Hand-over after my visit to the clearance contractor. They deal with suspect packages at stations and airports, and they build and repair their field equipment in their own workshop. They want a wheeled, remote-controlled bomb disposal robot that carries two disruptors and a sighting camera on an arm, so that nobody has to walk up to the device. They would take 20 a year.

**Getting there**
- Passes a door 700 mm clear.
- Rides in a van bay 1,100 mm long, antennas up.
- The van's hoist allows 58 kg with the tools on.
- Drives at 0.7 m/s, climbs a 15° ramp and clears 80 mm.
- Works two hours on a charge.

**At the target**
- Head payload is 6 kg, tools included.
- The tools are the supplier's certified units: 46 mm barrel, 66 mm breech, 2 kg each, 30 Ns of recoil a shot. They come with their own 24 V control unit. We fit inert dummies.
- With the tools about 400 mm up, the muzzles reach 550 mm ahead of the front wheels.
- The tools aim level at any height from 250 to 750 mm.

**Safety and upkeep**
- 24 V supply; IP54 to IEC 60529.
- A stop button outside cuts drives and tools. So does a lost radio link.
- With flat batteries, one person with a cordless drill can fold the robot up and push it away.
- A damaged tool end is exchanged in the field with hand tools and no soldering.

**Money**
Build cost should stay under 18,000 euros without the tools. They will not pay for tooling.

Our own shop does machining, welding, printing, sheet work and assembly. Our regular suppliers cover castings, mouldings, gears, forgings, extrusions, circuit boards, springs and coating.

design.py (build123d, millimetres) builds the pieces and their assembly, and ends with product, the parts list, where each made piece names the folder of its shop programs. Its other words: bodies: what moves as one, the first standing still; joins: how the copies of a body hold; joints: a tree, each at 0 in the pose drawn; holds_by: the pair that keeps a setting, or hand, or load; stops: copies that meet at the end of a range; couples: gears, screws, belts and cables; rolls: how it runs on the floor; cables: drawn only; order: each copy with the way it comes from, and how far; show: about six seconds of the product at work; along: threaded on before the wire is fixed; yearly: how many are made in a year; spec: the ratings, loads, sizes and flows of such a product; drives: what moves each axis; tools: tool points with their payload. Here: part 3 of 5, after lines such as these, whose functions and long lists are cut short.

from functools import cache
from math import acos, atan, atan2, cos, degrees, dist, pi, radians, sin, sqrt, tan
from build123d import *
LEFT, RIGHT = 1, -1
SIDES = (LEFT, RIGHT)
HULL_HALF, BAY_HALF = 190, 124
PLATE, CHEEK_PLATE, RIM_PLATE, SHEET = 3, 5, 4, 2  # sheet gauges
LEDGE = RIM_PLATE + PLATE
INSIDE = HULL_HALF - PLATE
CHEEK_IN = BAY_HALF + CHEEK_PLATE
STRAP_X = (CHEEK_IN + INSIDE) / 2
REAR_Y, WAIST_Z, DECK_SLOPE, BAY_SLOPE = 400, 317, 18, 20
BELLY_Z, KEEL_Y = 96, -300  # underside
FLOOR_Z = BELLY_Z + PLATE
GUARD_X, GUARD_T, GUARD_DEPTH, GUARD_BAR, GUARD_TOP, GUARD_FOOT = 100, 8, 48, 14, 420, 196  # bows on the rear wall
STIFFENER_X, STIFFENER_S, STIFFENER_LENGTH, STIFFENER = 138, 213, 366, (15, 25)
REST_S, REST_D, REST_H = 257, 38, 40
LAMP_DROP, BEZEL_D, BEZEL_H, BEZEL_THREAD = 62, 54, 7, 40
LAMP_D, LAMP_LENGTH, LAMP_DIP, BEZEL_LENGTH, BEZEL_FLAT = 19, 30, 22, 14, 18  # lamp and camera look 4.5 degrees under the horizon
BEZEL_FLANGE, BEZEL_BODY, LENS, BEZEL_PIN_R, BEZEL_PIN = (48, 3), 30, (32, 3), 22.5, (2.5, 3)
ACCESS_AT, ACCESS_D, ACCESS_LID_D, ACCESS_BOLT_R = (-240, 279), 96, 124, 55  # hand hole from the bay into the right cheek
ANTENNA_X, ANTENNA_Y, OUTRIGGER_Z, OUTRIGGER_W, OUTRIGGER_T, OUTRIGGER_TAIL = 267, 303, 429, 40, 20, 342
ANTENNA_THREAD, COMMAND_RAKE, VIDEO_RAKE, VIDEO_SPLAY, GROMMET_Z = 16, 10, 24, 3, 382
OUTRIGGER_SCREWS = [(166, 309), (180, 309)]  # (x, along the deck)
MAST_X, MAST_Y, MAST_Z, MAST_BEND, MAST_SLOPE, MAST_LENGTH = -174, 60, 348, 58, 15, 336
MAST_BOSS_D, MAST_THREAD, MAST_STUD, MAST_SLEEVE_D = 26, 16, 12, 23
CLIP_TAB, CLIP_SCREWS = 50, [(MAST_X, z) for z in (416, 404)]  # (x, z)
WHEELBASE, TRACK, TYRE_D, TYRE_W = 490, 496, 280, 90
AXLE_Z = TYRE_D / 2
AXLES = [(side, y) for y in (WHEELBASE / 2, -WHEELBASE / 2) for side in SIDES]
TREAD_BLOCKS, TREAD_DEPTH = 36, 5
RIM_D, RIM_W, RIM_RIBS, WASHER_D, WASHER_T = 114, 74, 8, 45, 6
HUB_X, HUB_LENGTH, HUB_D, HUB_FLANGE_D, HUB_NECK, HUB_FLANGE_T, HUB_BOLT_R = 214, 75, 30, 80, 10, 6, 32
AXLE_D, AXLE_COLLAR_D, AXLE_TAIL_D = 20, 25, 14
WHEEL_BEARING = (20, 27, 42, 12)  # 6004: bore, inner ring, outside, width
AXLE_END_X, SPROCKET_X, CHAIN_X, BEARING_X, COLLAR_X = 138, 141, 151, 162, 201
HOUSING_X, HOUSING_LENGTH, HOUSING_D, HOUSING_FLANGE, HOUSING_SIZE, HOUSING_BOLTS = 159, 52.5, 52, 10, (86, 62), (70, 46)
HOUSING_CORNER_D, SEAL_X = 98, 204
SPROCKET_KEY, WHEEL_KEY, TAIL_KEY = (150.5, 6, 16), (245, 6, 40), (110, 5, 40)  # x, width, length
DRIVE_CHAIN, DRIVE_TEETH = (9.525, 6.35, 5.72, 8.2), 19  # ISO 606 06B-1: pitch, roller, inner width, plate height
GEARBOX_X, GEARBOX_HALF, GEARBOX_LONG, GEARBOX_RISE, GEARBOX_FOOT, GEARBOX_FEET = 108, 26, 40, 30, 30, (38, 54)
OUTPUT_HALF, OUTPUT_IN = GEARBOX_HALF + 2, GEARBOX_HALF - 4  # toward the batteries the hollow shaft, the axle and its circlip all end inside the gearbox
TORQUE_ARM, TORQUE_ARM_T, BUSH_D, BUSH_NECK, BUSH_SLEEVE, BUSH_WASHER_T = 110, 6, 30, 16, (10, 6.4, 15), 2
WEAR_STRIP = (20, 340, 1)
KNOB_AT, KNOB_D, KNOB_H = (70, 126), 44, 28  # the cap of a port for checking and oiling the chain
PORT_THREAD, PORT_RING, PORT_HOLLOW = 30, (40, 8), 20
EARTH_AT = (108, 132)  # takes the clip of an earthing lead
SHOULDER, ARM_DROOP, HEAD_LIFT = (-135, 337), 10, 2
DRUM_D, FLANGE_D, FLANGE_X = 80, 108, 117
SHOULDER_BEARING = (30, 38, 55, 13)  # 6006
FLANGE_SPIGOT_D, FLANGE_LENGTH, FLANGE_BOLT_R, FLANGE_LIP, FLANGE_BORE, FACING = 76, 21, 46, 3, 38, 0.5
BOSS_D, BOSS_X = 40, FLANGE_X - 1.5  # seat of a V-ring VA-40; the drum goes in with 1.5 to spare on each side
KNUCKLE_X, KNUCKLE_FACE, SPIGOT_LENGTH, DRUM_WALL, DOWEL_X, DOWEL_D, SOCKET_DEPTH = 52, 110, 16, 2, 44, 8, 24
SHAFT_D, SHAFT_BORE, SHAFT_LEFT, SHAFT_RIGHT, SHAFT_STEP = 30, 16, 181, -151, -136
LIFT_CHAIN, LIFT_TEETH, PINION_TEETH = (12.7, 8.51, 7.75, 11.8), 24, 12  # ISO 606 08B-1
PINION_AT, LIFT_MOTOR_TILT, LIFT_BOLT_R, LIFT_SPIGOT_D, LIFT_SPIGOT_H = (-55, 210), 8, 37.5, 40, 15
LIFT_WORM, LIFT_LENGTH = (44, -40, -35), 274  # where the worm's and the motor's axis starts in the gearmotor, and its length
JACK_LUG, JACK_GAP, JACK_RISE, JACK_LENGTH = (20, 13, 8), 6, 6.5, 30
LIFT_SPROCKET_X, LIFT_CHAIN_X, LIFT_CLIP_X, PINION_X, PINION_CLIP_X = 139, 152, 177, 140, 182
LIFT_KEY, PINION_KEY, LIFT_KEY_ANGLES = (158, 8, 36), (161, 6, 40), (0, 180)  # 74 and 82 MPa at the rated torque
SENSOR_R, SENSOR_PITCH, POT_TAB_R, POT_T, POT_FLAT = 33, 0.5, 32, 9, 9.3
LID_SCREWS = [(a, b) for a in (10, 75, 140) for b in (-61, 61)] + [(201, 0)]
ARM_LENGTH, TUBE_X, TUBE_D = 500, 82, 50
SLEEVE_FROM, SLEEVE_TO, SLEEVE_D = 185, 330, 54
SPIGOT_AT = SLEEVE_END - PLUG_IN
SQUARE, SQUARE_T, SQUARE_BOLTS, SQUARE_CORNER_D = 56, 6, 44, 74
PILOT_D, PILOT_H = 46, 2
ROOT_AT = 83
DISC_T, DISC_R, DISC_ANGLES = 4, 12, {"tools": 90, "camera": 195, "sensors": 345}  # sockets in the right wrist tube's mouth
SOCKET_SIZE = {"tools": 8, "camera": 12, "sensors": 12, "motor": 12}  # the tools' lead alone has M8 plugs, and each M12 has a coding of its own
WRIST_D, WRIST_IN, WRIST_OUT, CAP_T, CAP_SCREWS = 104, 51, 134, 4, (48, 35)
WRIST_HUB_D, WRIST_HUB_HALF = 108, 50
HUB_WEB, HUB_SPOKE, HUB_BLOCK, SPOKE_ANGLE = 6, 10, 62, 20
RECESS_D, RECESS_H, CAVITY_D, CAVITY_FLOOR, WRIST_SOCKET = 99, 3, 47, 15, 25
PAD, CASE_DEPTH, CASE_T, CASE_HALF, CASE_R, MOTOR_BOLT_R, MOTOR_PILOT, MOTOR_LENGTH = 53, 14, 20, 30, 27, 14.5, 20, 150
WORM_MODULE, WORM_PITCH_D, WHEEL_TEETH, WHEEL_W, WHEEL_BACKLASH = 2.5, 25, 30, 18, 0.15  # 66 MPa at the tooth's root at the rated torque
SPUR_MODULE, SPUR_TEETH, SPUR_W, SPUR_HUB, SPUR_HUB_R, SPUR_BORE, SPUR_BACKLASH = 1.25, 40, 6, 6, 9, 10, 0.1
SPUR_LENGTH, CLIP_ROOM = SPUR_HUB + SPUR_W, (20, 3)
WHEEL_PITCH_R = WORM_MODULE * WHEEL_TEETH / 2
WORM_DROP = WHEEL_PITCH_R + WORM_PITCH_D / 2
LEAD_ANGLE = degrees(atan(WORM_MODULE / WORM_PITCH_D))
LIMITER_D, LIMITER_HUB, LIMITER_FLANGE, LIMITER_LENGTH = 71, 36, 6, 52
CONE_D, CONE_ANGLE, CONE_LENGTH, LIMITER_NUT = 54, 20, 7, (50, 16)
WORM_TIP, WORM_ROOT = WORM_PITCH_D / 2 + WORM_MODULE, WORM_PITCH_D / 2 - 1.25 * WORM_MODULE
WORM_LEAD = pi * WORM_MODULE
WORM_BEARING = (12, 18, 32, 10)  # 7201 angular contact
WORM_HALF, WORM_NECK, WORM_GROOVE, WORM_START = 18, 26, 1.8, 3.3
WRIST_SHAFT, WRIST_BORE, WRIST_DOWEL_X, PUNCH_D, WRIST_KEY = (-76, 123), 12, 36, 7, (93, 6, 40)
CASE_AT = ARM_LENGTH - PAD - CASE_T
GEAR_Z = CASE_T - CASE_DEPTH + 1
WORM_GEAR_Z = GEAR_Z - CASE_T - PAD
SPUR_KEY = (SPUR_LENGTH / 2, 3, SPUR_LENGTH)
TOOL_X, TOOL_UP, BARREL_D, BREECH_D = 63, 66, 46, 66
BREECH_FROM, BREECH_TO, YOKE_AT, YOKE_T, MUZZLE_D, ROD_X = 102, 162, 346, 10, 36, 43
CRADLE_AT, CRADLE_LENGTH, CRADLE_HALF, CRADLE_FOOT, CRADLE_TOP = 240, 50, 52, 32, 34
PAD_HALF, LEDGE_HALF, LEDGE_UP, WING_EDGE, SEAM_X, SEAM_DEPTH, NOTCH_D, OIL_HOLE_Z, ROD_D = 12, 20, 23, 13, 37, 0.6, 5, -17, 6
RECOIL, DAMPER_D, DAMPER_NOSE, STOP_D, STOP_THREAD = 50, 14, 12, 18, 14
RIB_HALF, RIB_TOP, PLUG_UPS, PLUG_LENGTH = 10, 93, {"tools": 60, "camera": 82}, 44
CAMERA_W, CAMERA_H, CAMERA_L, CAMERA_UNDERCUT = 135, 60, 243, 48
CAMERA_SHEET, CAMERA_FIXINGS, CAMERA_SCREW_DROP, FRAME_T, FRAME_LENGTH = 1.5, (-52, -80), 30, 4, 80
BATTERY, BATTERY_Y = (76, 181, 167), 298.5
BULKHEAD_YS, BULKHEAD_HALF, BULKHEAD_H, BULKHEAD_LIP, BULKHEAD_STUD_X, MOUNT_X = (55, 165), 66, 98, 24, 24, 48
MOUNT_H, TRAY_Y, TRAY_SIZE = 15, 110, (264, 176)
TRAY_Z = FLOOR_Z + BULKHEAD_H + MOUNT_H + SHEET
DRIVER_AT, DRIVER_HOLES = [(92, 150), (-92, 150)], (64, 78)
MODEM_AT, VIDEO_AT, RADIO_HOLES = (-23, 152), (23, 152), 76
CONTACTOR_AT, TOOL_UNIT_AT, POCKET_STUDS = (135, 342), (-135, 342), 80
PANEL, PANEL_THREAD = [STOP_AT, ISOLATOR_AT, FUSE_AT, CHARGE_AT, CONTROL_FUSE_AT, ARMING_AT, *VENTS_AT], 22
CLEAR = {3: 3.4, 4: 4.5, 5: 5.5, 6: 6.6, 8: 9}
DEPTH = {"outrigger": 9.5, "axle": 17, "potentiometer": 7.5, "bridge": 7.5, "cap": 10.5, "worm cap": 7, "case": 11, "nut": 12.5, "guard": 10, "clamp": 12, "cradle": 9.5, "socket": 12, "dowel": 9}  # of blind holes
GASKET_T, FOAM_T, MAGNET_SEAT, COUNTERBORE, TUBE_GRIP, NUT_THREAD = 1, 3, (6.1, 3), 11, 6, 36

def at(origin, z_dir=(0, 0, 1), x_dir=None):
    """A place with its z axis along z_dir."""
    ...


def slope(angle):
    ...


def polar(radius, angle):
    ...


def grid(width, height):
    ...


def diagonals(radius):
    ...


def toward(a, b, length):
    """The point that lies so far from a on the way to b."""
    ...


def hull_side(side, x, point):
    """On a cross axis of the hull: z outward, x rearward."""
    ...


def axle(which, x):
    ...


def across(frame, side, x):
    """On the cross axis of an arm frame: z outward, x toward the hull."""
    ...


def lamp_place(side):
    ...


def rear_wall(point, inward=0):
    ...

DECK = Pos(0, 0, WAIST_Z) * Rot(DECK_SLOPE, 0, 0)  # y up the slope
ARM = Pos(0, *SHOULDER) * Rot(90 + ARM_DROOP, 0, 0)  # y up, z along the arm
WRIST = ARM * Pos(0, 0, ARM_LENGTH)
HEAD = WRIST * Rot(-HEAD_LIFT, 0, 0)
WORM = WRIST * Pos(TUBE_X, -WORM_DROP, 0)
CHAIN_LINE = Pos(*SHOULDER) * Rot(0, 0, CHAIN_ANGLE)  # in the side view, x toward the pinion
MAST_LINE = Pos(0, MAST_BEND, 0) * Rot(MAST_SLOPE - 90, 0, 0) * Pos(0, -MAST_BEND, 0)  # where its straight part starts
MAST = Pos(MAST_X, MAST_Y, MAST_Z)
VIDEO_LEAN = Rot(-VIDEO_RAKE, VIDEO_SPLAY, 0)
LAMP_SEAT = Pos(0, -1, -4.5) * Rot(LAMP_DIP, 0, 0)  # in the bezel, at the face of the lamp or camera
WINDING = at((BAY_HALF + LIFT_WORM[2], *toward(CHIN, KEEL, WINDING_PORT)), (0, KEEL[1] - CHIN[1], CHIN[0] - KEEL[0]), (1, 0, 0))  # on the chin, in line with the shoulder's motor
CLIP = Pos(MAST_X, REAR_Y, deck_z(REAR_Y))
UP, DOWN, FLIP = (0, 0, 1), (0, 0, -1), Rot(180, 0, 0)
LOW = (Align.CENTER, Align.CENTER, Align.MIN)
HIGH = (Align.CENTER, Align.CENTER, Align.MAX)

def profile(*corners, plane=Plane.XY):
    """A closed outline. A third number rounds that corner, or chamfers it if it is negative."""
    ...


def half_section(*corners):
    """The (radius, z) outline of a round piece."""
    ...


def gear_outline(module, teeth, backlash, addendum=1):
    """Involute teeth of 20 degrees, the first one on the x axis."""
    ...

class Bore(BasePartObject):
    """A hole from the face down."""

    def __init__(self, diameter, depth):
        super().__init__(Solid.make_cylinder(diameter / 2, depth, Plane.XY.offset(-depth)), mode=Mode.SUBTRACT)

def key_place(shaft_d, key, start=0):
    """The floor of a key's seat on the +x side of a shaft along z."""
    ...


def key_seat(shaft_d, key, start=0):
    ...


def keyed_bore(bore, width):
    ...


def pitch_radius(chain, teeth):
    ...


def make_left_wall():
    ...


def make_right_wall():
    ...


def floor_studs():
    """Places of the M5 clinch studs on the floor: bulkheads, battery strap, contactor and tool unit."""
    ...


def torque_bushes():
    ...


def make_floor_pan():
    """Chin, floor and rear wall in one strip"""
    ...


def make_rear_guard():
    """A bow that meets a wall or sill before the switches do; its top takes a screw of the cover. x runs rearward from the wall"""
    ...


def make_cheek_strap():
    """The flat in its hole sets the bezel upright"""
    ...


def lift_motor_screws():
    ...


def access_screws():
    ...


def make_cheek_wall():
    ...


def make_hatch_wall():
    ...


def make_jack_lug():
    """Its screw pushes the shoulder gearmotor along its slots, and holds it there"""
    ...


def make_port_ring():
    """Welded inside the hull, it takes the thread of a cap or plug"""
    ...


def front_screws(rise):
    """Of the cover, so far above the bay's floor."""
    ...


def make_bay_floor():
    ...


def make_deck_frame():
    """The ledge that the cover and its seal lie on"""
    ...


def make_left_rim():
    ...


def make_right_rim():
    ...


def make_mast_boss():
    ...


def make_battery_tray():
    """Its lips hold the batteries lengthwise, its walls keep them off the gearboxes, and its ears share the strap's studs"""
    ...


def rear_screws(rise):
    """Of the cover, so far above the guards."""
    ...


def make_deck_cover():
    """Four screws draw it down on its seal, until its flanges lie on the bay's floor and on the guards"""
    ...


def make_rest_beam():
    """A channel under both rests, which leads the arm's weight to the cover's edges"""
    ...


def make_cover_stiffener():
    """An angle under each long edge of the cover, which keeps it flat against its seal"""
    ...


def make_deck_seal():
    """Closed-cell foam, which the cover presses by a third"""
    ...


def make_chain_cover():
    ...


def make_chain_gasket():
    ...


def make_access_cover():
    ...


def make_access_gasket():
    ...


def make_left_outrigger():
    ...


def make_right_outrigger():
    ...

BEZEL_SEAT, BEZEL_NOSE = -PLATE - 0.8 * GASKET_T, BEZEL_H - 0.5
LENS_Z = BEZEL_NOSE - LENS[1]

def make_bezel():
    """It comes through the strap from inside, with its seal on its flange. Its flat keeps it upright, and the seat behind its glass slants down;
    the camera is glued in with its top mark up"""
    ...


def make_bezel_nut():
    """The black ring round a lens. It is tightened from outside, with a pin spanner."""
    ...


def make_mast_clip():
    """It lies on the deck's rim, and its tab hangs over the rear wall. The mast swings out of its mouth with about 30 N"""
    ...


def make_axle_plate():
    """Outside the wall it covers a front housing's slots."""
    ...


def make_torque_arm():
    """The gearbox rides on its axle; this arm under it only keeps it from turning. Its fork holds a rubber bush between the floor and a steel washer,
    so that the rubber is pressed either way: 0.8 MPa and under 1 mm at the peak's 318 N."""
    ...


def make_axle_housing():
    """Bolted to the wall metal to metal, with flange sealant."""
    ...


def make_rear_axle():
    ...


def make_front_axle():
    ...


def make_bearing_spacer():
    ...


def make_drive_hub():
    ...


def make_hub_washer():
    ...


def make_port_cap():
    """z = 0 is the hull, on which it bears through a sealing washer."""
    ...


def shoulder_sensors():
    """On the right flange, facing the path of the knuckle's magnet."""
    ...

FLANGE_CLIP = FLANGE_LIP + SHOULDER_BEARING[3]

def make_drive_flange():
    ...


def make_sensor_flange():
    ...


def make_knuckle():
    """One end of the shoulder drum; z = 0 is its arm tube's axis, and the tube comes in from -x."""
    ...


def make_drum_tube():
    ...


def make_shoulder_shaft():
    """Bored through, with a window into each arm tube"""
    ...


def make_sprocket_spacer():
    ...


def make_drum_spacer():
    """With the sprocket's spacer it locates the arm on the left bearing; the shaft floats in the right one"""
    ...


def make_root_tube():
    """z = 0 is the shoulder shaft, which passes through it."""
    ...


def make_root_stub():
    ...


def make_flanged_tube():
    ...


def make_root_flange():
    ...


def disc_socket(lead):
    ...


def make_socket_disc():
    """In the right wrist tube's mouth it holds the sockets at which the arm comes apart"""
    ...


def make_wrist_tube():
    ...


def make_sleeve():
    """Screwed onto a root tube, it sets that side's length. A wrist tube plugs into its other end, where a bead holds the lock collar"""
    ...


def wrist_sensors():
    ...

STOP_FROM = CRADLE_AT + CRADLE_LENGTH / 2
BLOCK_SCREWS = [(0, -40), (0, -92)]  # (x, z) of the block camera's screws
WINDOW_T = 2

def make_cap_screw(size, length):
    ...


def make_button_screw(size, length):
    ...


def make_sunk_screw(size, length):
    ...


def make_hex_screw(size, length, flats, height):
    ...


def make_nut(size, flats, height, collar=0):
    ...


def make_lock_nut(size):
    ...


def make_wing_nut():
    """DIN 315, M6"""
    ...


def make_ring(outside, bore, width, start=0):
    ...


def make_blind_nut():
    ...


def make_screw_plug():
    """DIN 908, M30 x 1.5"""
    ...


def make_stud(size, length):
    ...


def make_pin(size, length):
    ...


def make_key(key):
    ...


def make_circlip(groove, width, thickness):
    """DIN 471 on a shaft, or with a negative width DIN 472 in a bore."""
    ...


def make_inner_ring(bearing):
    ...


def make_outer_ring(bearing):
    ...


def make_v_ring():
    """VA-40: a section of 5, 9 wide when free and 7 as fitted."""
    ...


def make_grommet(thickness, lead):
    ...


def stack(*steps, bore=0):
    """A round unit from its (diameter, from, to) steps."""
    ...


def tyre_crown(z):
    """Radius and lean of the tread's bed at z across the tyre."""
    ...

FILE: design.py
def make_tyre():
    bead, side, shoulder = RIM_W / 2 - 3, TYRE_W / 2, TYRE_W / 2 - 6
    edge, crown, rim = tyre_crown(shoulder)[0], tyre_crown(0)[0], RIM_D / 2
    with BuildPart() as tyre:
        with BuildSketch(Plane.XZ):
            with BuildLine():
                ThreePointArc((edge, -shoulder), (crown, 0), (edge, shoulder))
                ThreePointArc((edge - 5, 4 - shoulder), (crown - 6, 0), (edge - 5, shoulder - 4))
                for way in (-1, 1):
                    ThreePointArc((edge, way * shoulder), (98, way * side), (rim + 0.5, way * bead))
                    Polyline((rim + 0.5, way * bead), (rim - 7, way * bead), (rim - 7, way * (bead - 7)), (rim + 2, way * (bead - 5)))
                    ThreePointArc((rim + 2, way * (bead - 5)), (98, way * (side - 4)), (edge - 5, way * (shoulder - 4)))
            make_face()
        revolve(axis=Axis.Z)
        blocks = [Rot(0, 0, (k + row % 2 / 2) * 360 / TREAD_BLOCKS) * Pos(tyre_crown(row * 11)[0], 0, row * 11) * Rot(0, 90 - tyre_crown(row * 11)[1], 45) * Pos(0, 0, -2)
                  for row in range(-3, 4) for k in range(TREAD_BLOCKS)]
        with Locations(blocks):
            Box(12, 12, TREAD_DEPTH + 2, align=LOW)
    return tyre.part


RIM_FACE = HUB_X + HUB_NECK + HUB_FLANGE_T - TRACK / 2


def make_rim():
    rim, half, bore, nose = RIM_D / 2, RIM_W / 2, HUB_D / 2, HUB_X + HUB_LENGTH - 0.5 - TRACK / 2
    with BuildPart() as wheel:
        revolve(half_section((bore, RIM_FACE), (21, RIM_FACE), (21, -2), (rim - 10, -2), (rim - 10, -half), (rim, -half), (rim, 3 - half), (rim - 7, 3 - half), (rim - 7, half - 3),
                             (rim, half - 3), (rim, half, 2), (rim - 10, half, 2), (rim - 10, 2), (21, 2), (21, nose), (bore, nose)), Axis.Z)
        with PolarLocations(0, RIM_RIBS, 22.5):
            add(extrude(half_section((20, 1), (rim - 9, 1), (rim - 9, half - 4), (20, half - 1)), 1.5, both=True, mode=Mode.PRIVATE))
        with Locations([(x, y, RIM_FACE) for x, y in diagonals(HUB_BOLT_R)]):
            Cylinder(7, -RIM_FACE, align=LOW)
            Cylinder(3, 16, align=LOW, mode=Mode.SUBTRACT)
    return wheel.part


def make_sprocket(chain, teeth, bore, key, *hub, keyways=(0,)):
    """z = 0 is the chain's plane; its side plates ride on the two shoulders."""
    pitch, roller, inner, plate = chain
    radius = pitch_radius(chain, teeth)
    with BuildPart() as sprocket:
        with BuildSketch():
            Circle(radius + 0.4 * roller)
            with PolarLocations(radius, teeth):
                Circle(roller / 2 + 0.05, mode=Mode.SUBTRACT)
                Polygon((-0.25 * roller, -0.43 * roller), (0.5 * roller, -0.72 * roller), (0.5 * roller, 0.72 * roller), (-0.25 * roller, 0.43 * roller), align=None, mode=Mode.SUBTRACT)
        extrude(amount=0.46 * inner, both=True)
        add(stack((2 * radius - plate - 0.04, *hub[:2]), *hub[2:]))
        for angle in keyways:
            extrude(Rot(0, 0, angle) * keyed_bore(bore, key), 40, both=True, mode=Mode.SUBTRACT)
    return sprocket.part


def make_chain(chain, teeth, other_teeth, span):
    """Round wheels at x = 0 and x = span; the rollers are drawn on the two free runs."""
    pitch, roller, inner, plate = chain
    a, b = pitch_radius(chain, teeth), pitch_radius(chain, other_teeth)
    angle = degrees(acos((a - b) / span))
    ends = lambda grow, way: (polar(a + grow, way * angle), tuple(Vector(span, 0) + Vector(polar(b + grow, way * angle)))[:2])
    with BuildPart() as loop:
        with BuildSketch(Plane.XY.offset(inner / 2), Plane.XY.offset(-inner / 2 - 0.27 * pitch)):
            for grow, mode in ((plate / 2, Mode.ADD), (-plate / 2, Mode.SUBTRACT)):
                with BuildLine():
                    (p, q), (r, s) = ends(grow, 1), ends(grow, -1)
                    Line(p, q)
                    ThreePointArc(q, (span + b + grow, 0), s)
                    Line(s, r)
                    ThreePointArc(r, (-a - grow, 0), p)
                make_face(mode=mode)
        extrude(amount=0.27 * pitch)
        with Locations([toward(*ends(0, way), k * pitch) for way in (-1, 1) for k in range(3, round(dist(*ends(0, way)) / pitch) - 2)]):
            Cylinder(roller / 2, 1.4 * pitch)
    return loop.part


def make_wear_strip():
    """Keeps a slack chain off the floor"""
    with BuildPart() as tape:
        Box(*WEAR_STRIP, align=LOW)
    return tape.part

# Motors, bought

def make_traction_gearmotor():
    """Worm box, motor, brake and encoder; the origin lies on its hollow output shaft. The lever on top frees that shaft, so that the robot can be pushed."""
    foot, half, top = -GEARBOX_FOOT, GEARBOX_LONG, 55
    with BuildPart() as motor:
        extrude(profile((-half, foot), (half, foot), (half, top, 16), (-half, top), plane=Plane.YZ), GEARBOX_HALF, both=True)
        with Locations((0, 0, top)):
            Cylinder(8, 10, align=LOW)
        with Locations((0, 0, top + 4)):
            Box(8, half, 6, align=(Align.CENTER, Align.MIN, Align.MIN))
        with Locations(at((0, -half, GEARBOX_RISE), (0, -1, 0))):
            add(stack((52, 0, 6), (68, 6, 138), (62, 138, 166), (42, 166, 180)))
        Cylinder(12.55, 2 * GEARBOX_HALF, rotation=(0, 90, 0), mode=Mode.SUBTRACT)
        with Locations([Pos(x, y, foot) * FLIP for x, y in grid(*GEARBOX_FEET)]):
            Bore(6, 12)
    return motor.part


def make_traction_output():
    with BuildPart() as sleeve:
        revolve(half_section((AXLE_TAIL_D / 2, -OUTPUT_IN), (12.5, -OUTPUT_IN), (12.5, OUTPUT_HALF), (AXLE_TAIL_D / 2, OUTPUT_HALF, -1)), Axis.Z)
        extrude(keyed_bore(AXLE_TAIL_D, TAIL_KEY[1]), 30, both=True, mode=Mode.SUBTRACT)
    return sleeve.part


BUSH_LIP = AXLE_Z - GEARBOX_FOOT - TORQUE_ARM_T - FLOOR_Z


def make_torque_bush():
    top = BUSH_LIP + TORQUE_ARM_T
    return stack((BUSH_D, 0, BUSH_LIP), (BUSH_NECK, BUSH_LIP, top), (BUSH_D, top, top + BUSH_LIP), bore=BUSH_SLEEVE[0])


def make_lift_gearmotor():
    """Worm box, planetary head, motor and brake; z = 0 is its mounting face. A 6 mm key, pushed into the motor's end, lifts the brake and winds the arm:
    in a drill it raises the arm off the deck in half a minute, and the worm holds it meanwhile."""
    axis = at(LIFT_WORM, (-1, 0, 0))
    with BuildPart() as motor:
        add(stack((92, -70, 0), (LIFT_SPIGOT_D, 0, LIFT_SPIGOT_H)))
        with Locations(axis):
            add(stack((56, 0, 94), (52, 94, 154), (54, 154, 249), (50, 249, LIFT_LENGTH)))
        with BuildSketch(Plane(axis).offset(LIFT_LENGTH)):
            RegularPolygon(6 / 2, 6, major_radius=False)
        extrude(amount=-12, mode=Mode.SUBTRACT)
        with Locations((0, 0, LIFT_SPIGOT_H)):
            Bore(25.1, 60)
        with Locations(diagonals(LIFT_BOLT_R)):
            Bore(6, 12)
    return motor.part


def make_lift_output():
    collar, clip = PINION_X - BAY_HALF, PINION_CLIP_X - BAY_HALF
    with BuildPart() as shaft:
        add(stack((25, LIFT_SPIGOT_H - 59.9, collar), (AXLE_D, collar, clip), (19, clip, clip + 1.3), (AXLE_D, clip + 1.3, clip + 4)))
        extrude(key_seat(AXLE_D, PINION_KEY, BAY_HALF), 5, mode=Mode.SUBTRACT)
    return shaft.part


def make_wrist_gearmotor():
    """Planetary head, motor and brake; one socket in its end takes the leads of both."""
    with BuildPart() as motor:
        add(stack((35, -MOTOR_LENGTH, -55), (36, -55, 0), (MOTOR_PILOT - 0.02, 0, 2)))
        with Locations(Pos(0, 0, -MOTOR_LENGTH) * FLIP):
            Bore(SOCKET_SIZE["motor"], DEPTH["socket"])
        with Locations((0, 0, 2)):
            Bore(12.1, 22)
        with Locations(diagonals(MOTOR_BOLT_R)):
            Bore(3, 6)
    return motor.part


def make_wrist_output():
    """z = 0 is the shoulder for its gear."""
    seat, clip = SPUR_BORE - 0.01, SPUR_LENGTH
    with BuildPart() as shaft:
        add(stack((12, PILOT_H - GEAR_Z - 19.9, 0), (seat, 0, clip), (9.6, clip, clip + 1.1), (seat, clip + 1.1, clip + 2.5)))
        extrude(key_seat(SPUR_BORE, SPUR_KEY), 3, mode=Mode.SUBTRACT)
    return shaft.part


# The wrist's worm set and torque limiter, bought

def make_worm():
    """One right-handed start, case-hardened and ground; z = 0 lies under the wheel."""
    tip, root, journal, seat, gear, nose = WORM_TIP, WORM_ROOT, WORM_BEARING[0], SPUR_BORE - 0.01, WORM_GEAR_Z, WORM_NECK + WORM_BEARING[3]
    mouth = WORM_GROOVE / 2 + (tip + 0.5 - root) * slope(20)
    groove = sweep(half_section((root, -WORM_GROOVE / 2), (tip + 0.5, -mouth), (tip + 0.5, mouth), (root, WORM_GROOVE / 2)),
                   Helix(WORM_LEAD, WORM_LEAD, root), is_frenet=True)
    with BuildPart() as worm:
        add(stack((seat, gear - 2.5, gear - 1.1), (9.6, gear - 1.1, gear), (seat, gear, gear + SPUR_LENGTH), (journal, gear + SPUR_LENGTH, -WORM_NECK), (17, -WORM_NECK, -WORM_HALF),
                  (2 * tip, -WORM_HALF, WORM_HALF), (17, WORM_HALF, WORM_NECK), (journal, WORM_NECK, nose)))
        for turn in range(-4, 3):
            with Locations((0, 0, WORM_START + turn * WORM_LEAD)):
                add(groove, mode=Mode.SUBTRACT)
        extrude(key_seat(SPUR_BORE, SPUR_KEY, -gear), 3, mode=Mode.SUBTRACT)
    return worm.part


def cone_r(depth):
    """Of the limiter's cones, so far inside a face of the wheel."""
    return CONE_D / 2 - depth * slope(CONE_ANGLE)


def make_worm_wheel():
    """Throated, with a conical seat in each face; z = 0 is the worm's plane. Its flanks, which wrap the worm, are drawn helical"""
    twist, face = degrees(WHEEL_W * slope(LEAD_ANGLE) / WHEEL_PITCH_R), WHEEL_W / 2
    teeth = Pos(0, 0, -face) * Rot(0, 0, -twist / 2) * gear_outline(WORM_MODULE, WHEEL_TEETH, WHEEL_BACKLASH, addendum=1.4)
    with BuildPart() as wheel:
        add(Solid.extrude_linear_with_rotation(teeth.face(), (0, 0, 0), (0, 0, WHEEL_W), twist))
        Torus(WORM_DROP, WORM_PITCH_D / 2 - WORM_MODULE, rotation=(0, 0, 180 / WHEEL_TEETH), mode=Mode.SUBTRACT)
        revolve(half_section((0, -face), (cone_r(0), -face), (cone_r(CONE_LENGTH), CONE_LENGTH - face), (cone_r(CONE_LENGTH), face - CONE_LENGTH), (cone_r(0), face), (0, face)),
                Axis.Z, mode=Mode.SUBTRACT)
    return wheel.part


def make_limiter_hub():
    """Keyed to the wrist shaft. The bronze wheel sits between two steel cones, which run in the worm's grease and have no linings:
    with the greased friction of 0.1, the springs' 4.7 kN give 2 x 0.1 x 4.7 kN x 25.8 mm / sin 20 = 70 Nm, at 11 MPa."""
    tip, hub = LIMITER_FLANGE + CONE_LENGTH, LIMITER_HUB / 2
    with BuildPart() as body:
        revolve(half_section((0, 0), (cone_r(0), 0), (cone_r(0), LIMITER_FLANGE), (cone_r(CONE_LENGTH), tip), (hub, tip), (hub, LIMITER_LENGTH), (0, LIMITER_LENGTH)), Axis.Z)
        extrude(keyed_bore(AXLE_D, WRIST_KEY[1]), LIMITER_LENGTH, mode=Mode.SUBTRACT)
    return body.part


def make_limiter_nut():
    """The sliding cone, two disc springs DIN 2093 B 71, and the locked nut that sets them; z = 0 is the wheel's face."""
    bore, springs, nut, top = LIMITER_HUB / 2, LIMITER_D / 2, LIMITER_NUT[0] / 2, LIMITER_NUT[1]
    with BuildPart() as ring:
        revolve(half_section((bore, -CONE_LENGTH), (cone_r(CONE_LENGTH), -CONE_LENGTH), (cone_r(0), 0), (cone_r(0), 3), (springs, 3), (springs, 8), (nut, 8), (nut, top), (bore, top)), Axis.Z)
    return ring.part


# Electrics, bought

def make_potentiometer():
    """A hollow-shaft case with one tab against turning."""
    with BuildPart() as case:
        Cylinder(19, POT_T, align=LOW)
        with BuildSketch():
            with Locations((POT_TAB_R / 2, 0)):
                SlotCenterToCenter(POT_TAB_R, 9)
        extrude(amount=2)
        Hole(13.05)
        with Locations((POT_TAB_R, 0)):
            Hole(CLEAR[3] / 2)
    return case.part


def make_potentiometer_rotor():
    with BuildPart() as rotor:
        Cylinder(13, POT_T, align=LOW)
        with BuildSketch():
            Circle(AXLE_D / 2 + 0.02)
            split(bisect_by=Plane.YZ.offset(POT_FLAT + 0.02), keep=Keep.BOTTOM)
        extrude(amount=POT_T, mode=Mode.SUBTRACT)
    return rotor.part


def make_battery():
    with BuildPart() as battery:
        Box(*BATTERY, align=LOW)
        fillet(battery.edges().filter_by(Axis.Z), 4)
        with Locations([(-26, way * 76, BATTERY[2]) for way in (-1, 1)]):
            Cylinder(6, 5, align=LOW)
    return battery.part


def flanged_box(width, length, height, flange, holes, size):
    """A unit's case on a foot plate of 3 mm."""
    with BuildPart() as unit:
        with BuildSketch():
            RectangleRounded(width, flange, 3)
            with Locations(holes):
                Circle(CLEAR[size] / 2, mode=Mode.SUBTRACT)
        extrude(amount=3)
        Box(width, length, height, align=LOW)
        chamfer(unit.faces().sort_by(Axis.Z)[-1].edges(), 2)
    return unit.part


def make_motor_driver():
    with BuildPart() as driver:
        add(flanged_box(76, 66, 22, 90, grid(*DRIVER_HOLES), 4))
        with Locations((0, 0, 21)), GridLocations(8, 0, 7, 1):
            Box(2, 40, 14, align=LOW)
        with Locations((0, -26, 21), (0, 26, 21)):
            Box(60, 9, 9, align=LOW)
    return driver.part


def make_radio():
    return flanged_box(40, 64, 22, 86, [(0, way * RADIO_HOLES / 2) for way in (-1, 1)], 4)


def make_pocket_unit(height):
    return flanged_box(52, 60, height, POCKET_STUDS + 14, [(0, way * POCKET_STUDS / 2) for way in (-1, 1)], 5)


def panel_unit(*outside):
    """A unit for a 22 mm panel hole: its body, thread and what stands outside."""
    return stack((20, -42, -14), (PANEL_THREAD, -14, 0), *outside)


def make_stop_button():
    """Its mushroom stands back in a collar."""
    with BuildPart() as button:
        add(panel_unit((52, 0, 4), (18, 4, 18), (40, 18, 30)))
        add(stack((52, 4, 33), bore=46))
    return button.part


def make_key_switch():
    with BuildPart() as switch:
        add(panel_unit((29, 0, 14)))
        with Locations((0, 0, 14)):
            Box(3, 20, 20, align=LOW)
    return switch.part


def make_socket(size):
    """A socket on that thread, with its plug."""
    return stack((size, -10, 0), (size + 4, 0, 12), (size + 1, 12, 20), (size + 3, 20, 34), (size - 3, 34, PLUG_LENGTH))


def make_isolator():
    with BuildPart() as switch:
        add(panel_unit((34, 0, 6), (16, 6, 16)))
        with Locations((0, 0, 16)):
            Box(8, 36, 18, align=LOW)
    return switch.part


def make_rubber_mount():
    with BuildPart() as mount:
        add(stack((4, -8, 0), (15, 0, MOUNT_H)))
        with Locations((0, 0, MOUNT_H)):
            Bore(4, 6)
    return mount.part


def make_block_camera():
    with BuildPart() as camera:
        with Locations((0, 0, -60)):
            Box(50, 48, 84, align=(Align.CENTER, Align.MIN, Align.CENTER))
        with Locations((0, 24, -18)):
            add(stack((36, 0, 9), (26, 9, 11)))
        with Locations([at((x, 0, z), (0, -1, 0)) for x, z in BLOCK_SCREWS]):
            Bore(4, 8)
    return camera.part


# Fittings and tools, bought

def make_arm_rest():
    with BuildPart() as rest:
        revolve(half_section((0, -14), (4, -14), (4, 0), (REST_D / 2, 0), (REST_D / 2, 4, 2), (8, REST_H, 8), (0, REST_H)), Axis.Z)
    return rest.part


COMMAND_BASE, VIDEO_BASE = 62, 22


def make_command_base():
    with BuildPart() as base:
        revolve(half_section((0, -16), (ANTENNA_THREAD / 2, -16), (ANTENNA_THREAD / 2, 0), (16, 0), (16, 22, 2), (10.5, 22), (10.5, 44), (17, 44, 2), (17, COMMAND_BASE, 3), (0, COMMAND_BASE)), Axis.Z)
        with Locations(Pos(0, 0, COMMAND_BASE) * Rot(-COMMAND_RAKE, 0, 0)):
            Cylinder(9, 38, align=LOW)
            Cylinder(9, 4, align=HIGH)
    return base.part


def make_command_whip():
    return stack((13, 0, 42), (15, 42, 60), (8, 60, 116), (5, 116, 216), (8, 216, 280), (2.5, 280, 416))


def make_video_base():
    with BuildPart() as base:
        revolve(half_section((0, -16), (ANTENNA_THREAD / 2, -16), (ANTENNA_THREAD / 2, 0), (18, 0), (18, 10), (10, VIDEO_BASE - 2, 3), (0, VIDEO_BASE - 2)), Axis.Z)
        with Locations((0, 0, VIDEO_BASE + 4)):
            Sphere(11)
        with Locations(Pos(0, 0, VIDEO_BASE + 4) * VIDEO_LEAN):
            Cylinder(8, 18, align=LOW)
    return base.part


def make_video_whip():
    return stack((12, 0, 48), (4, 48, 580), (7, 580, 588))


def make_mast():
    """A sprung neck, a tube, and the control cable's socket at its end."""
    bend = [Pos(0, MAST_BEND, 0) * Rot(-angle, 0, 0) * Pos(0, -MAST_BEND, 0) for angle in range(3, 90 - MAST_SLOPE, 5)]
    with BuildPart() as mast:
        add(stack((MAST_THREAD, -MAST_STUD, 0)))
        with BuildSketch():
            Circle(10)
        revolve(axis=Axis((0, MAST_BEND, 0), (-1, 0, 0)), revolution_arc=90 - MAST_SLOPE)
        with Locations(MAST_LINE):
            add(stack((20, 0, 46), (MAST_SLEEVE_D, 46, 100), (19, 100, MAST_LENGTH - 78), (MAST_SLEEVE_D, MAST_LENGTH - 78, MAST_LENGTH)))
        with Locations(bend + [MAST_LINE * Pos(0, 0, 3 + 5 * k) for k in range(9)]):
            Cylinder(12, 2.8)
    return mast.part


def make_tool_dummy():
    """The solid outside of the supplier's unit, for fitting and trials."""
    breech, barrel, muzzle = BREECH_D / 2, BARREL_D / 2 - 0.05, MUZZLE_D / 2
    with BuildPart() as dummy:
        revolve(half_section((0, BREECH_FROM - 14), (4, BREECH_FROM - 14), (4, BREECH_FROM), (breech, BREECH_FROM, 11), (breech, BREECH_TO, -1.5), (barrel, BREECH_TO),
                             (barrel, YOKE_AT, -1), (muzzle, YOKE_AT), (muzzle, YOKE_AT + 24, -1), (0, YOKE_AT + 24)), Axis.Z)
    return dummy.part


def make_dummy_nose():
    with BuildPart() as nose:
        revolve(half_section((MUZZLE_D / 2, 0), (24, 0), (24, 16, -2), (21, 16), (21, 32), (15, 50, 4), (0, 50), (0, 16), (MUZZLE_D / 2, 16)), Axis.Z)
    return nose.part


DAMPER_FROM = BREECH_TO + 2
DAMPER_TO = STOP_FROM + DAMPER_NOSE
PISTON = (10, DAMPER_TO - 16, DAMPER_TO - 8)


def make_damper():
    with BuildPart() as body:
        add(stack((DAMPER_D, DAMPER_FROM, DAMPER_TO)))
        with Locations((0, 0, DAMPER_TO)):
            Bore(ROD_D + 0.06, DAMPER_TO - PISTON[2])
        with Locations((0, 0, PISTON[2])):
            Bore(PISTON[0] + 0.06, PISTON[2] - PISTON[1] + RECOIL + 2)
    return body.part


def make_damper_rod():
    return stack(PISTON, (ROD_D, PISTON[2], YOKE_AT - 4), (10, YOKE_AT - 4, YOKE_AT), (ROD_D, YOKE_AT, YOKE_AT + YOKE_T + 9))


def make_camera_window():
    with BuildPart() as glass:
        Box(CAMERA_W - 2 * CAMERA_SHEET - 0.6, CAMERA_H - CAMERA_SHEET - 2, WINDOW_T, align=LOW)
    return glass.part


# Assembly

CHEEK = hull_side(LEFT, 0, (0, 0))  # the side view: x is the hull's y, y is its z
LID = Pos(HULL_HALF, 0, 0) * CHEEK * CHAIN_LINE
LIFT_MOTOR = hull_side(LEFT, BAY_HALF, PINION_AT) * Rot(0, 0, LIFT_MOTOR_TILT)
CASE = ARM * Pos(TUBE_X, 0, CASE_AT)
WRIST_MOTOR = CASE * Pos(0, 0, PILOT_H)
WRIST_PINION = CASE * Rot(0, 0, 180 / SPUR_TEETH) * Pos(0, 0, GEAR_Z)
SPUR_GEARS = [WORM * Pos(0, 0, WORM_GEAR_Z), WRIST_PINION]
ACCESS = Pos(-BAY_HALF, 0, 0) * CHEEK
JACK = at((CHEEK_IN, PINION_AT[0] - LIFT_SPIGOT_D / 2 - JACK_GAP - JACK_LUG[2], PINION_AT[1]), (0, 1, 0), UP)
DISC = ARM * Pos(-TUBE_X, 0, SPIGOT_AT) * FLIP
ARM_SOCKETS = {**{lead: DISC * disc_socket(lead) for lead in DISC_ANGLES}, "motor": WRIST_MOTOR * Pos(0, 0, -MOTOR_LENGTH) * FLIP}
HEAD_SOCKETS = {lead: HEAD * Pos(0, up, CRADLE_AT - CRADLE_LENGTH / 2) * FLIP for lead, up in PLUG_UPS.items()}
FLOOR = Pos(0, 0, FLOOR_Z)
TRAY = Pos(0, 0, TRAY_Z)
TOOLS = [HEAD * Pos(side * TOOL_X, TOOL_UP, 0) for side in SIDES]


def flange_place(side):
    return hull_side(side, FLANGE_X, SHOULDER)


def housing_place(side):
    return across(WRIST, side, WRIST_IN)


def cap_place(side):
    return across(WRIST, side, WRIST_OUT)


def wheel_bearings():
    return [axle(a, x) for a in AXLES for x in (BEARING_X, COLLAR_X - WHEEL_BEARING[3])]


def pot_places():
    return [flange_place(RIGHT) * Pos(0, 0, FLANGE_LENGTH) * Rot(0, 0, -90), housing_place(RIGHT) * Pos(0, 0, CAVITY_FLOOR) * Rot(0, 0, -90)]


def worm_bearings():
    return [WORM * Pos(0, 0, z) for z in (WORM_NECK, -WORM_NECK - WORM_BEARING[3])]


def bulkhead_places():
    return [FLOOR * Pos(0, y) * Rot(0, 0, turn) for y, turn in zip(BULKHEAD_YS, (0, 180))]


def gearbox_foot(side):
    return Pos(side * GEARBOX_X, WHEELBASE / 2, AXLE_Z - GEARBOX_FOOT)


def rods(z):
    return [tool * Pos(way * ROD_X, 0, z) for tool in TOOLS for way in (1, -1)]


def under_head(height, places):
    return [HEAD * at((x, height, CRADLE_AT + z), (0, -1, 0)) for x, z in places]


if __name__ == "__main__":
    once = cache(lambda make, *sizes: make(*sizes))
    assembly = Compound(children=[
        Pos() * make_floor_pan(),  # Floor pan-1
        Pos(INSIDE, 0, 0) * CHEEK * make_left_wall(),  # Left wall-1
        Pos(-HULL_HALF, 0, 0) * CHEEK * make_right_wall(),  # Right wall-1
        *[Pos(side * STRAP_X, 0, 0) * once(make_cheek_strap) for side in SIDES],  # Cheek strap
        Pos(BAY_HALF, 0, 0) * CHEEK * make_cheek_wall(),  # Cheek wall-1
        Pos(-CHEEK_IN, 0, 0) * CHEEK * make_hatch_wall(),  # Hatch wall-1
        JACK * make_jack_lug(),  # Jack lug-1
        Pos() * make_bay_floor(),  # Bay floor-1
        DECK * Pos(0, 0, -LEDGE) * make_deck_frame(),  # Deck frame-1
        DECK * Pos(0, 0, -RIM_PLATE) * make_left_rim(),  # Left rim-1
        DECK * Pos(0, 0, -RIM_PLATE) * make_right_rim(),  # Right rim-1
        MAST * make_mast_boss(),  # Mast boss-1
        *[Pos(side * GUARD_X - GUARD_T / 2, REAR_Y, 0) * CHEEK * once(make_rear_guard) for side in SIDES],  # Rear guard
        *[hull_side(side, INSIDE, KNOB_AT) * FLIP * once(make_port_ring) for side in SIDES],  # Port ring
        WINDING * Pos(0, 0, -PLATE) * FLIP * once(make_port_ring),  # Port ring-3
        FLOOR * Pos(0, BATTERY_Y) * make_battery_tray(),  # Battery tray-1
        *[Pos(x, y, BELLY_Z) * once(make_stud, 5, 16) for x, y in floor_studs()],  # Floor stud
        *[FLOOR * Pos(x, y, rise) * once(make_lock_nut, 5) for (x, y), rise in zip(floor_studs(), [SHEET] * 4 + [2 * SHEET] * 2 + [3] * 4)],  # Floor nut
        hull_side(RIGHT, INSIDE, EARTH_AT) * make_stud(6, 25),  # Earth stud-1
        hull_side(RIGHT, HULL_HALF, EARTH_AT) * Rot(0, 0, 90) * make_wing_nut(),  # Earth nut-1
        *[place * FLIP * once(make_blind_nut) for place in front_screws(-PLATE)],  # Deck nut
        *[place * once(make_button_screw, 4, 10) for place in rear_screws(SHEET) + front_screws(SHEET)],  # Deck screw
        DECK * Pos(0, 0, -RIM_PLATE) * make_deck_seal(),  # Deck seal-1
        Pos() * make_deck_cover(),  # Deck cover-1
        *[DECK * Pos(side * STIFFENER_X, STIFFENER_S, -SHEET) * Rot(0, 0, 90 - 90 * side) * once(make_cover_stiffener) for side in SIDES],  # Cover stiffener
        DECK * Pos(0, REST_S, -SHEET) * make_rest_beam(),  # Rest beam-1
        *[DECK * Pos(side * TUBE_X, REST_S) * once(make_arm_rest) for side in SIDES],  # Arm rest
        *[DECK * Pos(side * TUBE_X, REST_S, -2 * SHEET) * FLIP * once(make_lock_nut, 8) for side in SIDES],  # Rest nut
        LID * make_chain_gasket(),  # Chain gasket-1
        LID * Pos(0, 0, GASKET_T) * make_chain_cover(),  # Chain cover-1
        *[LID * Pos(a, b, -PLATE) * FLIP * once(make_blind_nut) for a, b in LID_SCREWS],  # Cover nut
        *[LID * Pos(a, b, GASKET_T + SHEET) * once(make_button_screw, 4, 10) for a, b in LID_SCREWS],  # Cover screw
        ACCESS * Pos(*ACCESS_AT) * make_access_gasket(),  # Access gasket-1
        ACCESS * Pos(*ACCESS_AT, GASKET_T) * make_access_cover(),  # Access cover-1
        *[ACCESS * place * Pos(0, 0, GASKET_T + SHEET) * once(make_button_screw, 4, 8) for place in access_screws()],  # Access screw
        *[lamp_place(side) * once(make_bezel) for side in SIDES],  # Bezel
        *[lamp_place(side) * Pos(0, 0, -PLATE - GASKET_T) * once(make_ring, BEZEL_FLANGE[0], BEZEL_THREAD, GASKET_T) for side in SIDES],  # Bezel seal
        *[lamp_place(side) * once(make_bezel_nut) for side in SIDES],  # Bezel nut
        *[lamp_place(side) * once(stack, (LENS[0] - 0.2, LENS_Z, BEZEL_NOSE)) for side in SIDES],  # Lens
        lamp_place(LEFT) * LAMP_SEAT * stack((LAMP_D - 0.1, -LAMP_LENGTH, 0)),  # Headlamp-1
        lamp_place(RIGHT) * LAMP_SEAT * stack((LAMP_D - 0.1, -LAMP_LENGTH, 0)),  # Driving camera-1
        Pos(ANTENNA_X, ANTENNA_Y, OUTRIGGER_Z) * make_left_outrigger(),  # Left outrigger-1
        Pos(-ANTENNA_X, ANTENNA_Y, OUTRIGGER_Z) * make_right_outrigger(),  # Right outrigger-1
        *[DECK * Pos(side * x, s, -LEDGE) * FLIP * once(make_cap_screw, 4, 14) for side in SIDES for x, s in OUTRIGGER_SCREWS],  # Outrigger screw
        Pos(ANTENNA_X, ANTENNA_Y, OUTRIGGER_Z) * make_video_base(),  # Video antenna base-1
        Pos(ANTENNA_X, ANTENNA_Y, OUTRIGGER_Z + VIDEO_BASE + 4) * VIDEO_LEAN * Pos(0, 0, 18) * make_video_whip(),  # Video whip-1
        Pos(-ANTENNA_X, ANTENNA_Y, OUTRIGGER_Z) * make_command_base(),  # Command antenna base-1
        Pos(-ANTENNA_X, ANTENNA_Y, OUTRIGGER_Z + COMMAND_BASE) * Rot(-COMMAND_RAKE, 0, 0) * Pos(0, 0, 38) * make_command_whip(),  # Command whip-1
        *[hull_side(side, HULL_HALF, (ANTENNA_Y, GROMMET_Z)) * once(make_grommet, PLATE, 4) for side in SIDES],  # Wall grommet
        MAST * make_mast(),  # Cable mast-1
        CLIP * make_mast_clip(),  # Mast clip-1
        *[rear_wall(p, PLATE) * FLIP * once(make_blind_nut) for p in CLIP_SCREWS],  # Clip nut
        *[rear_wall(p, -6) * once(make_button_screw, 4, 12) for p in CLIP_SCREWS],  # Clip screw

        *[axle(a, HOUSING_X) * once(make_axle_housing) for a in AXLES],  # Axle housing
        *[axle(a, HULL_HALF) * once(make_axle_plate) for a in AXLES[2:]],  # Axle plate
        *[axle(a, HULL_HALF + PLATE * (a in AXLES[2:])) * Pos(*p) * once(make_cap_screw, 8, 16) for a in AXLES for p in grid(*HOUSING_BOLTS)],  # Housing bolt
        *[place * once(make_outer_ring, WHEEL_BEARING) for place in wheel_bearings()],  # Axle bearing outer
        *[place * once(make_inner_ring, WHEEL_BEARING) for place in wheel_bearings()],  # Axle bearing inner
        *[axle(a, BEARING_X + WHEEL_BEARING[3]) * once(make_bearing_spacer) for a in AXLES],  # Bearing spacer
        *[axle(a, COLLAR_X) * once(make_circlip, 44.5, -4.1, 1.75) for a in AXLES],  # Housing circlip
        *[axle(a, SEAL_X) * once(make_ring, WHEEL_BEARING[2], AXLE_COLLAR_D, 7) for a in AXLES],  # Axle seal
        *[axle(a, COLLAR_X) * once(make_rear_axle) for a in AXLES[:2]],  # Rear axle
        *[axle(a, COLLAR_X) * once(make_front_axle) for a in AXLES[2:]],  # Front axle

        *[axle(a, 0) * key_place(AXLE_D, SPROCKET_KEY) * once(make_key, SPROCKET_KEY) for a in AXLES],  # Sprocket key
        *[axle(a, CHAIN_X) * once(make_sprocket, DRIVE_CHAIN, DRIVE_TEETH, AXLE_D, 6, SPROCKET_X - CHAIN_X, 6, (26.5, 6, BEARING_X - CHAIN_X)) for a in AXLES],  # Drive sprocket
        *[axle(a, SPROCKET_X - 1.2) * Rot(0, 0, 180) * once(make_circlip, 19, 2.6, 1.2) for a in AXLES],  # Axle circlip
        *[hull_side(side, CHAIN_X, (-WHEELBASE / 2, AXLE_Z)) * once(make_chain, DRIVE_CHAIN, DRIVE_TEETH, DRIVE_TEETH, WHEELBASE) for side in SIDES],  # Drive chain
        *[axle(a, 0) * key_place(AXLE_TAIL_D, TAIL_KEY) * once(make_key, TAIL_KEY) for a in AXLES[:2]],  # Motor key
        *[Pos(side * GEARBOX_X, y, AXLE_Z) * once(make_traction_gearmotor) for side, y in AXLES[:2]],  # Traction gearmotor
        *[axle(a, GEARBOX_X) * once(make_traction_output) for a in AXLES[:2]],  # Traction output
        *[axle(a, GEARBOX_X - OUTPUT_IN - 1) * Rot(0, 0, 180) * once(make_circlip, 13.4, 2.1, 1) for a in AXLES[:2]],  # Motor circlip
        *[gearbox_foot(side) * once(make_torque_arm) for side in SIDES],  # Torque arm
        *[gearbox_foot(side) * Pos(x, y, -TORQUE_ARM_T) * FLIP * once(make_button_screw, 6, 16) for side in SIDES for x, y in grid(*GEARBOX_FEET)],  # Gearbox screw
        *[FLOOR * Pos(*p) * once(make_torque_bush) for p in torque_bushes()],  # Torque bush
        *[FLOOR * Pos(*p) * once(make_ring, *BUSH_SLEEVE) for p in torque_bushes()],  # Bush sleeve
        *[FLOOR * Pos(*p, BUSH_SLEEVE[2]) * once(make_ring, BUSH_D, BUSH_SLEEVE[1], BUSH_WASHER_T) for p in torque_bushes()],  # Bush washer
        *[FLOOR * Pos(*p, BUSH_SLEEVE[2] + BUSH_WASHER_T) * once(make_lock_nut, 6) for p in torque_bushes()],  # Bush nut
        *[Pos(*p, BELLY_Z) * FLIP * once(make_button_screw, 6, 30) for p in torque_bushes()],  # Bush screw
        *[FLOOR * Pos(side * CHAIN_X, 0) * once(make_wear_strip) for side in SIDES],  # Wear strip
        *[hull_side(side, HULL_HALF, KNOB_AT) * once(make_port_cap) for side in SIDES],  # Port cap
        *[hull_side(side, HULL_HALF, KNOB_AT) * once(make_ring, KNOB_D - 4, PORT_THREAD, GASKET_T) for side in SIDES],  # Port seal
        WINDING * once(make_ring, KNOB_D - 4, PORT_THREAD, GASKET_T),  # Port seal-3
        WINDING * Pos(0, 0, GASKET_T) * make_screw_plug(),  # Winding plug-1
        *[axle(a, 0) * key_place(AXLE_D, WHEEL_KEY) * once(make_key, WHEEL_KEY) for a in AXLES],  # Wheel key
        *[axle(a, HUB_X) * once(make_drive_hub) for a in AXLES],  # Drive hub
        *[axle(a, TRACK / 2) * once(make_rim) for a in AXLES],  # Rim
        *[axle(a, TRACK / 2) * once(make_tyre) for a in AXLES],  # Tyre
        *[axle(a, HUB_X + HUB_NECK) * Pos(*p) * FLIP * once(make_cap_screw, 6, 20) for a in AXLES for p in diagonals(HUB_BOLT_R)],  # Rim screw
        *[axle(a, HUB_X + HUB_LENGTH) * once(make_hub_washer) for a in AXLES],  # Hub washer
        *[axle(a, HUB_X + HUB_LENGTH + WASHER_T) * once(make_sunk_screw, 8, 20) for a in AXLES],  # Hub screw

        LIFT_MOTOR * make_lift_gearmotor(),  # Shoulder gearmotor-1
        LIFT_MOTOR * make_lift_output(),  # Shoulder output-1
        *[Pos(CHEEK_IN, 0, 0) * CHEEK * place * once(make_ring, 12, 6.4, 1.6) for place in lift_motor_screws()],  # Gearmotor washer
        *[Pos(CHEEK_IN + 1.6, 0, 0) * CHEEK * place * once(make_cap_screw, 6, 16) for place in lift_motor_screws()],  # Gearmotor screw
        JACK * Pos(0, JACK_RISE, JACK_LUG[2] + JACK_GAP - JACK_LENGTH) * FLIP * make_hex_screw(6, JACK_LENGTH, 10, 4),  # Jack screw-1
        JACK * Pos(0, JACK_RISE) * FLIP * make_nut(6, 10, 3),  # Jack nut-1
        LIFT_MOTOR * key_place(AXLE_D, PINION_KEY, BAY_HALF) * make_key(PINION_KEY),  # Pinion key-1
        LIFT_MOTOR * Pos(0, 0, LIFT_CHAIN_X - BAY_HALF) * make_sprocket(LIFT_CHAIN, PINION_TEETH, AXLE_D, 6, PINION_X - LIFT_CHAIN_X, PINION_CLIP_X - LIFT_CHAIN_X),  # Shoulder pinion-1
        LIFT_MOTOR * Pos(0, 0, PINION_CLIP_X - BAY_HALF) * Rot(0, 0, 180) * once(make_circlip, 19, 2.6, 1.2),  # Pinion circlip-1
        Pos(LIFT_CHAIN_X, 0, 0) * CHEEK * CHAIN_LINE * make_chain(LIFT_CHAIN, LIFT_TEETH, PINION_TEETH, dist(SHOULDER, PINION_AT)),  # Shoulder chain-1
        flange_place(LEFT) * make_drive_flange(),  # Drive flange-1
        flange_place(RIGHT) * make_sensor_flange(),  # Sensor flange-1
        *[flange_place(side) * Pos(*p) * FLIP * once(make_sunk_screw, 5, 14) for side in SIDES for p in diagonals(FLANGE_BOLT_R)],  # Flange screw
        *[flange_place(side) * Pos(0, 0, FLANGE_LIP) * once(make_outer_ring, SHOULDER_BEARING) for side in SIDES],  # Shoulder bearing outer
        *[flange_place(side) * Pos(0, 0, FLANGE_LIP) * once(make_inner_ring, SHOULDER_BEARING) for side in SIDES],  # Shoulder bearing inner
        *[flange_place(side) * Pos(0, 0, FLANGE_CLIP) * once(make_circlip, 58, -5, 2) for side in SIDES],  # Flange circlip
        across(ARM, LEFT, BOSS_X) * make_drum_spacer(),  # Drum spacer-1
        *[across(ARM, side, KNUCKLE_FACE) * once(make_v_ring) for side in SIDES],  # Shoulder seal
        across(ARM, LEFT, 0) * make_shoulder_shaft(),  # Shoulder shaft-1
        *[across(ARM, LEFT, 0) * Rot(0, 0, angle) * key_place(SHAFT_D, LIFT_KEY) * once(make_key, LIFT_KEY) for angle in LIFT_KEY_ANGLES],  # Shoulder key
        across(ARM, LEFT, FLANGE_X + FLANGE_CLIP) * make_sprocket_spacer(),  # Sprocket spacer-1
        across(ARM, LEFT, LIFT_CHAIN_X) * make_sprocket(LIFT_CHAIN, LIFT_TEETH, SHAFT_D, 8, LIFT_SPROCKET_X - LIFT_CHAIN_X, 7, (48, 7, LIFT_CLIP_X - LIFT_CHAIN_X), keyways=LIFT_KEY_ANGLES),  # Shoulder sprocket-1
        across(ARM, LEFT, LIFT_CLIP_X) * Rot(0, 0, 90) * make_circlip(28.6, 3.5, 1.5),  # Shoulder circlip-1
        *[place * once(make_potentiometer) for place in pot_places()],  # Potentiometer
        *[across(frame, RIGHT, x) * once(make_potentiometer_rotor) for frame, x in ((ARM, FLANGE_X + FLANGE_LENGTH), (HEAD, WRIST_IN + CAVITY_FLOOR))],  # Potentiometer rotor
        pot_places()[0] * Pos(POT_TAB_R, 0, 2) * stack((3, -8, 0), (6, 0, 5), (12, 5, 7.5)),  # Thumb screw-1
        pot_places()[1] * Pos(POT_TAB_R, 0, 2) * make_cap_screw(3, 8),  # Potentiometer screw-1
        *[flange_place(RIGHT) * Pos(*p) * once(make_pin, 5, 25) for p in shoulder_sensors()],  # Limit switch
        *[housing_place(RIGHT) * Pos(*p) * once(make_pin, 5, 25) for p in wrist_sensors()],  # Limit switch
        across(ARM, RIGHT, KNUCKLE_FACE - 3) * Pos(SENSOR_R, 0) * once(make_pin, 6, 3),  # Magnet-1
        across(HEAD, RIGHT, WRIST_HUB_HALF - 3) * Pos(*polar(SENSOR_R, -SPOKE_ANGLE)) * once(make_pin, 6, 3),  # Magnet-2

        *[across(ARM, side, TUBE_X) * once(make_knuckle) for side in SIDES],  # Knuckle
        across(ARM, LEFT, 0) * make_drum_tube(),  # Drum tube-1
        *[ARM * Pos(side * DOWEL_X, 0, -DRUM_D / 2) * once(make_pin, DOWEL_D, DRUM_D) for side in SIDES],  # Shoulder dowel
        ARM * Pos(-TUBE_X, 0, 0) * make_root_tube(),  # Root tube-1
        ARM * Pos(TUBE_X, 0, 0) * make_root_stub(),  # Root stub-1
        ARM * Pos(TUBE_X, 0, ROOT_AT) * make_root_flange(),  # Root flange-1
        CASE * FLIP * make_flanged_tube(),  # Flanged tube-1
        DISC * make_socket_disc(),  # Socket disc-1
        ARM_SOCKETS["sensors"] * once(make_socket, SOCKET_SIZE["sensors"]),  # Arm plug-1
        ARM_SOCKETS["motor"] * once(make_socket, SOCKET_SIZE["motor"]),  # Motor plug-1
        *[sockets["camera"] * once(make_socket, SOCKET_SIZE["camera"]) for sockets in (HEAD_SOCKETS, ARM_SOCKETS)],  # Head plug
        *[sockets["tools"] * once(make_socket, SOCKET_SIZE["tools"]) for sockets in (HEAD_SOCKETS, ARM_SOCKETS)],  # Tool plug
        *[ARM * Pos(TUBE_X + x, y, ROOT_AT + SQUARE_T) * once(make_cap_screw, 5, 12) for x, y in grid(SQUARE_BOLTS, SQUARE_BOLTS)],  # Root screw
        ARM * Pos(-TUBE_X, 0, ARM_LENGTH - WRIST_SOCKET) * FLIP * make_wrist_tube(),  # Wrist tube-1
        *[ARM * Pos(side * TUBE_X, 0, SLEEVE_FROM) * once(make_sleeve) for side in SIDES],  # Sleeve
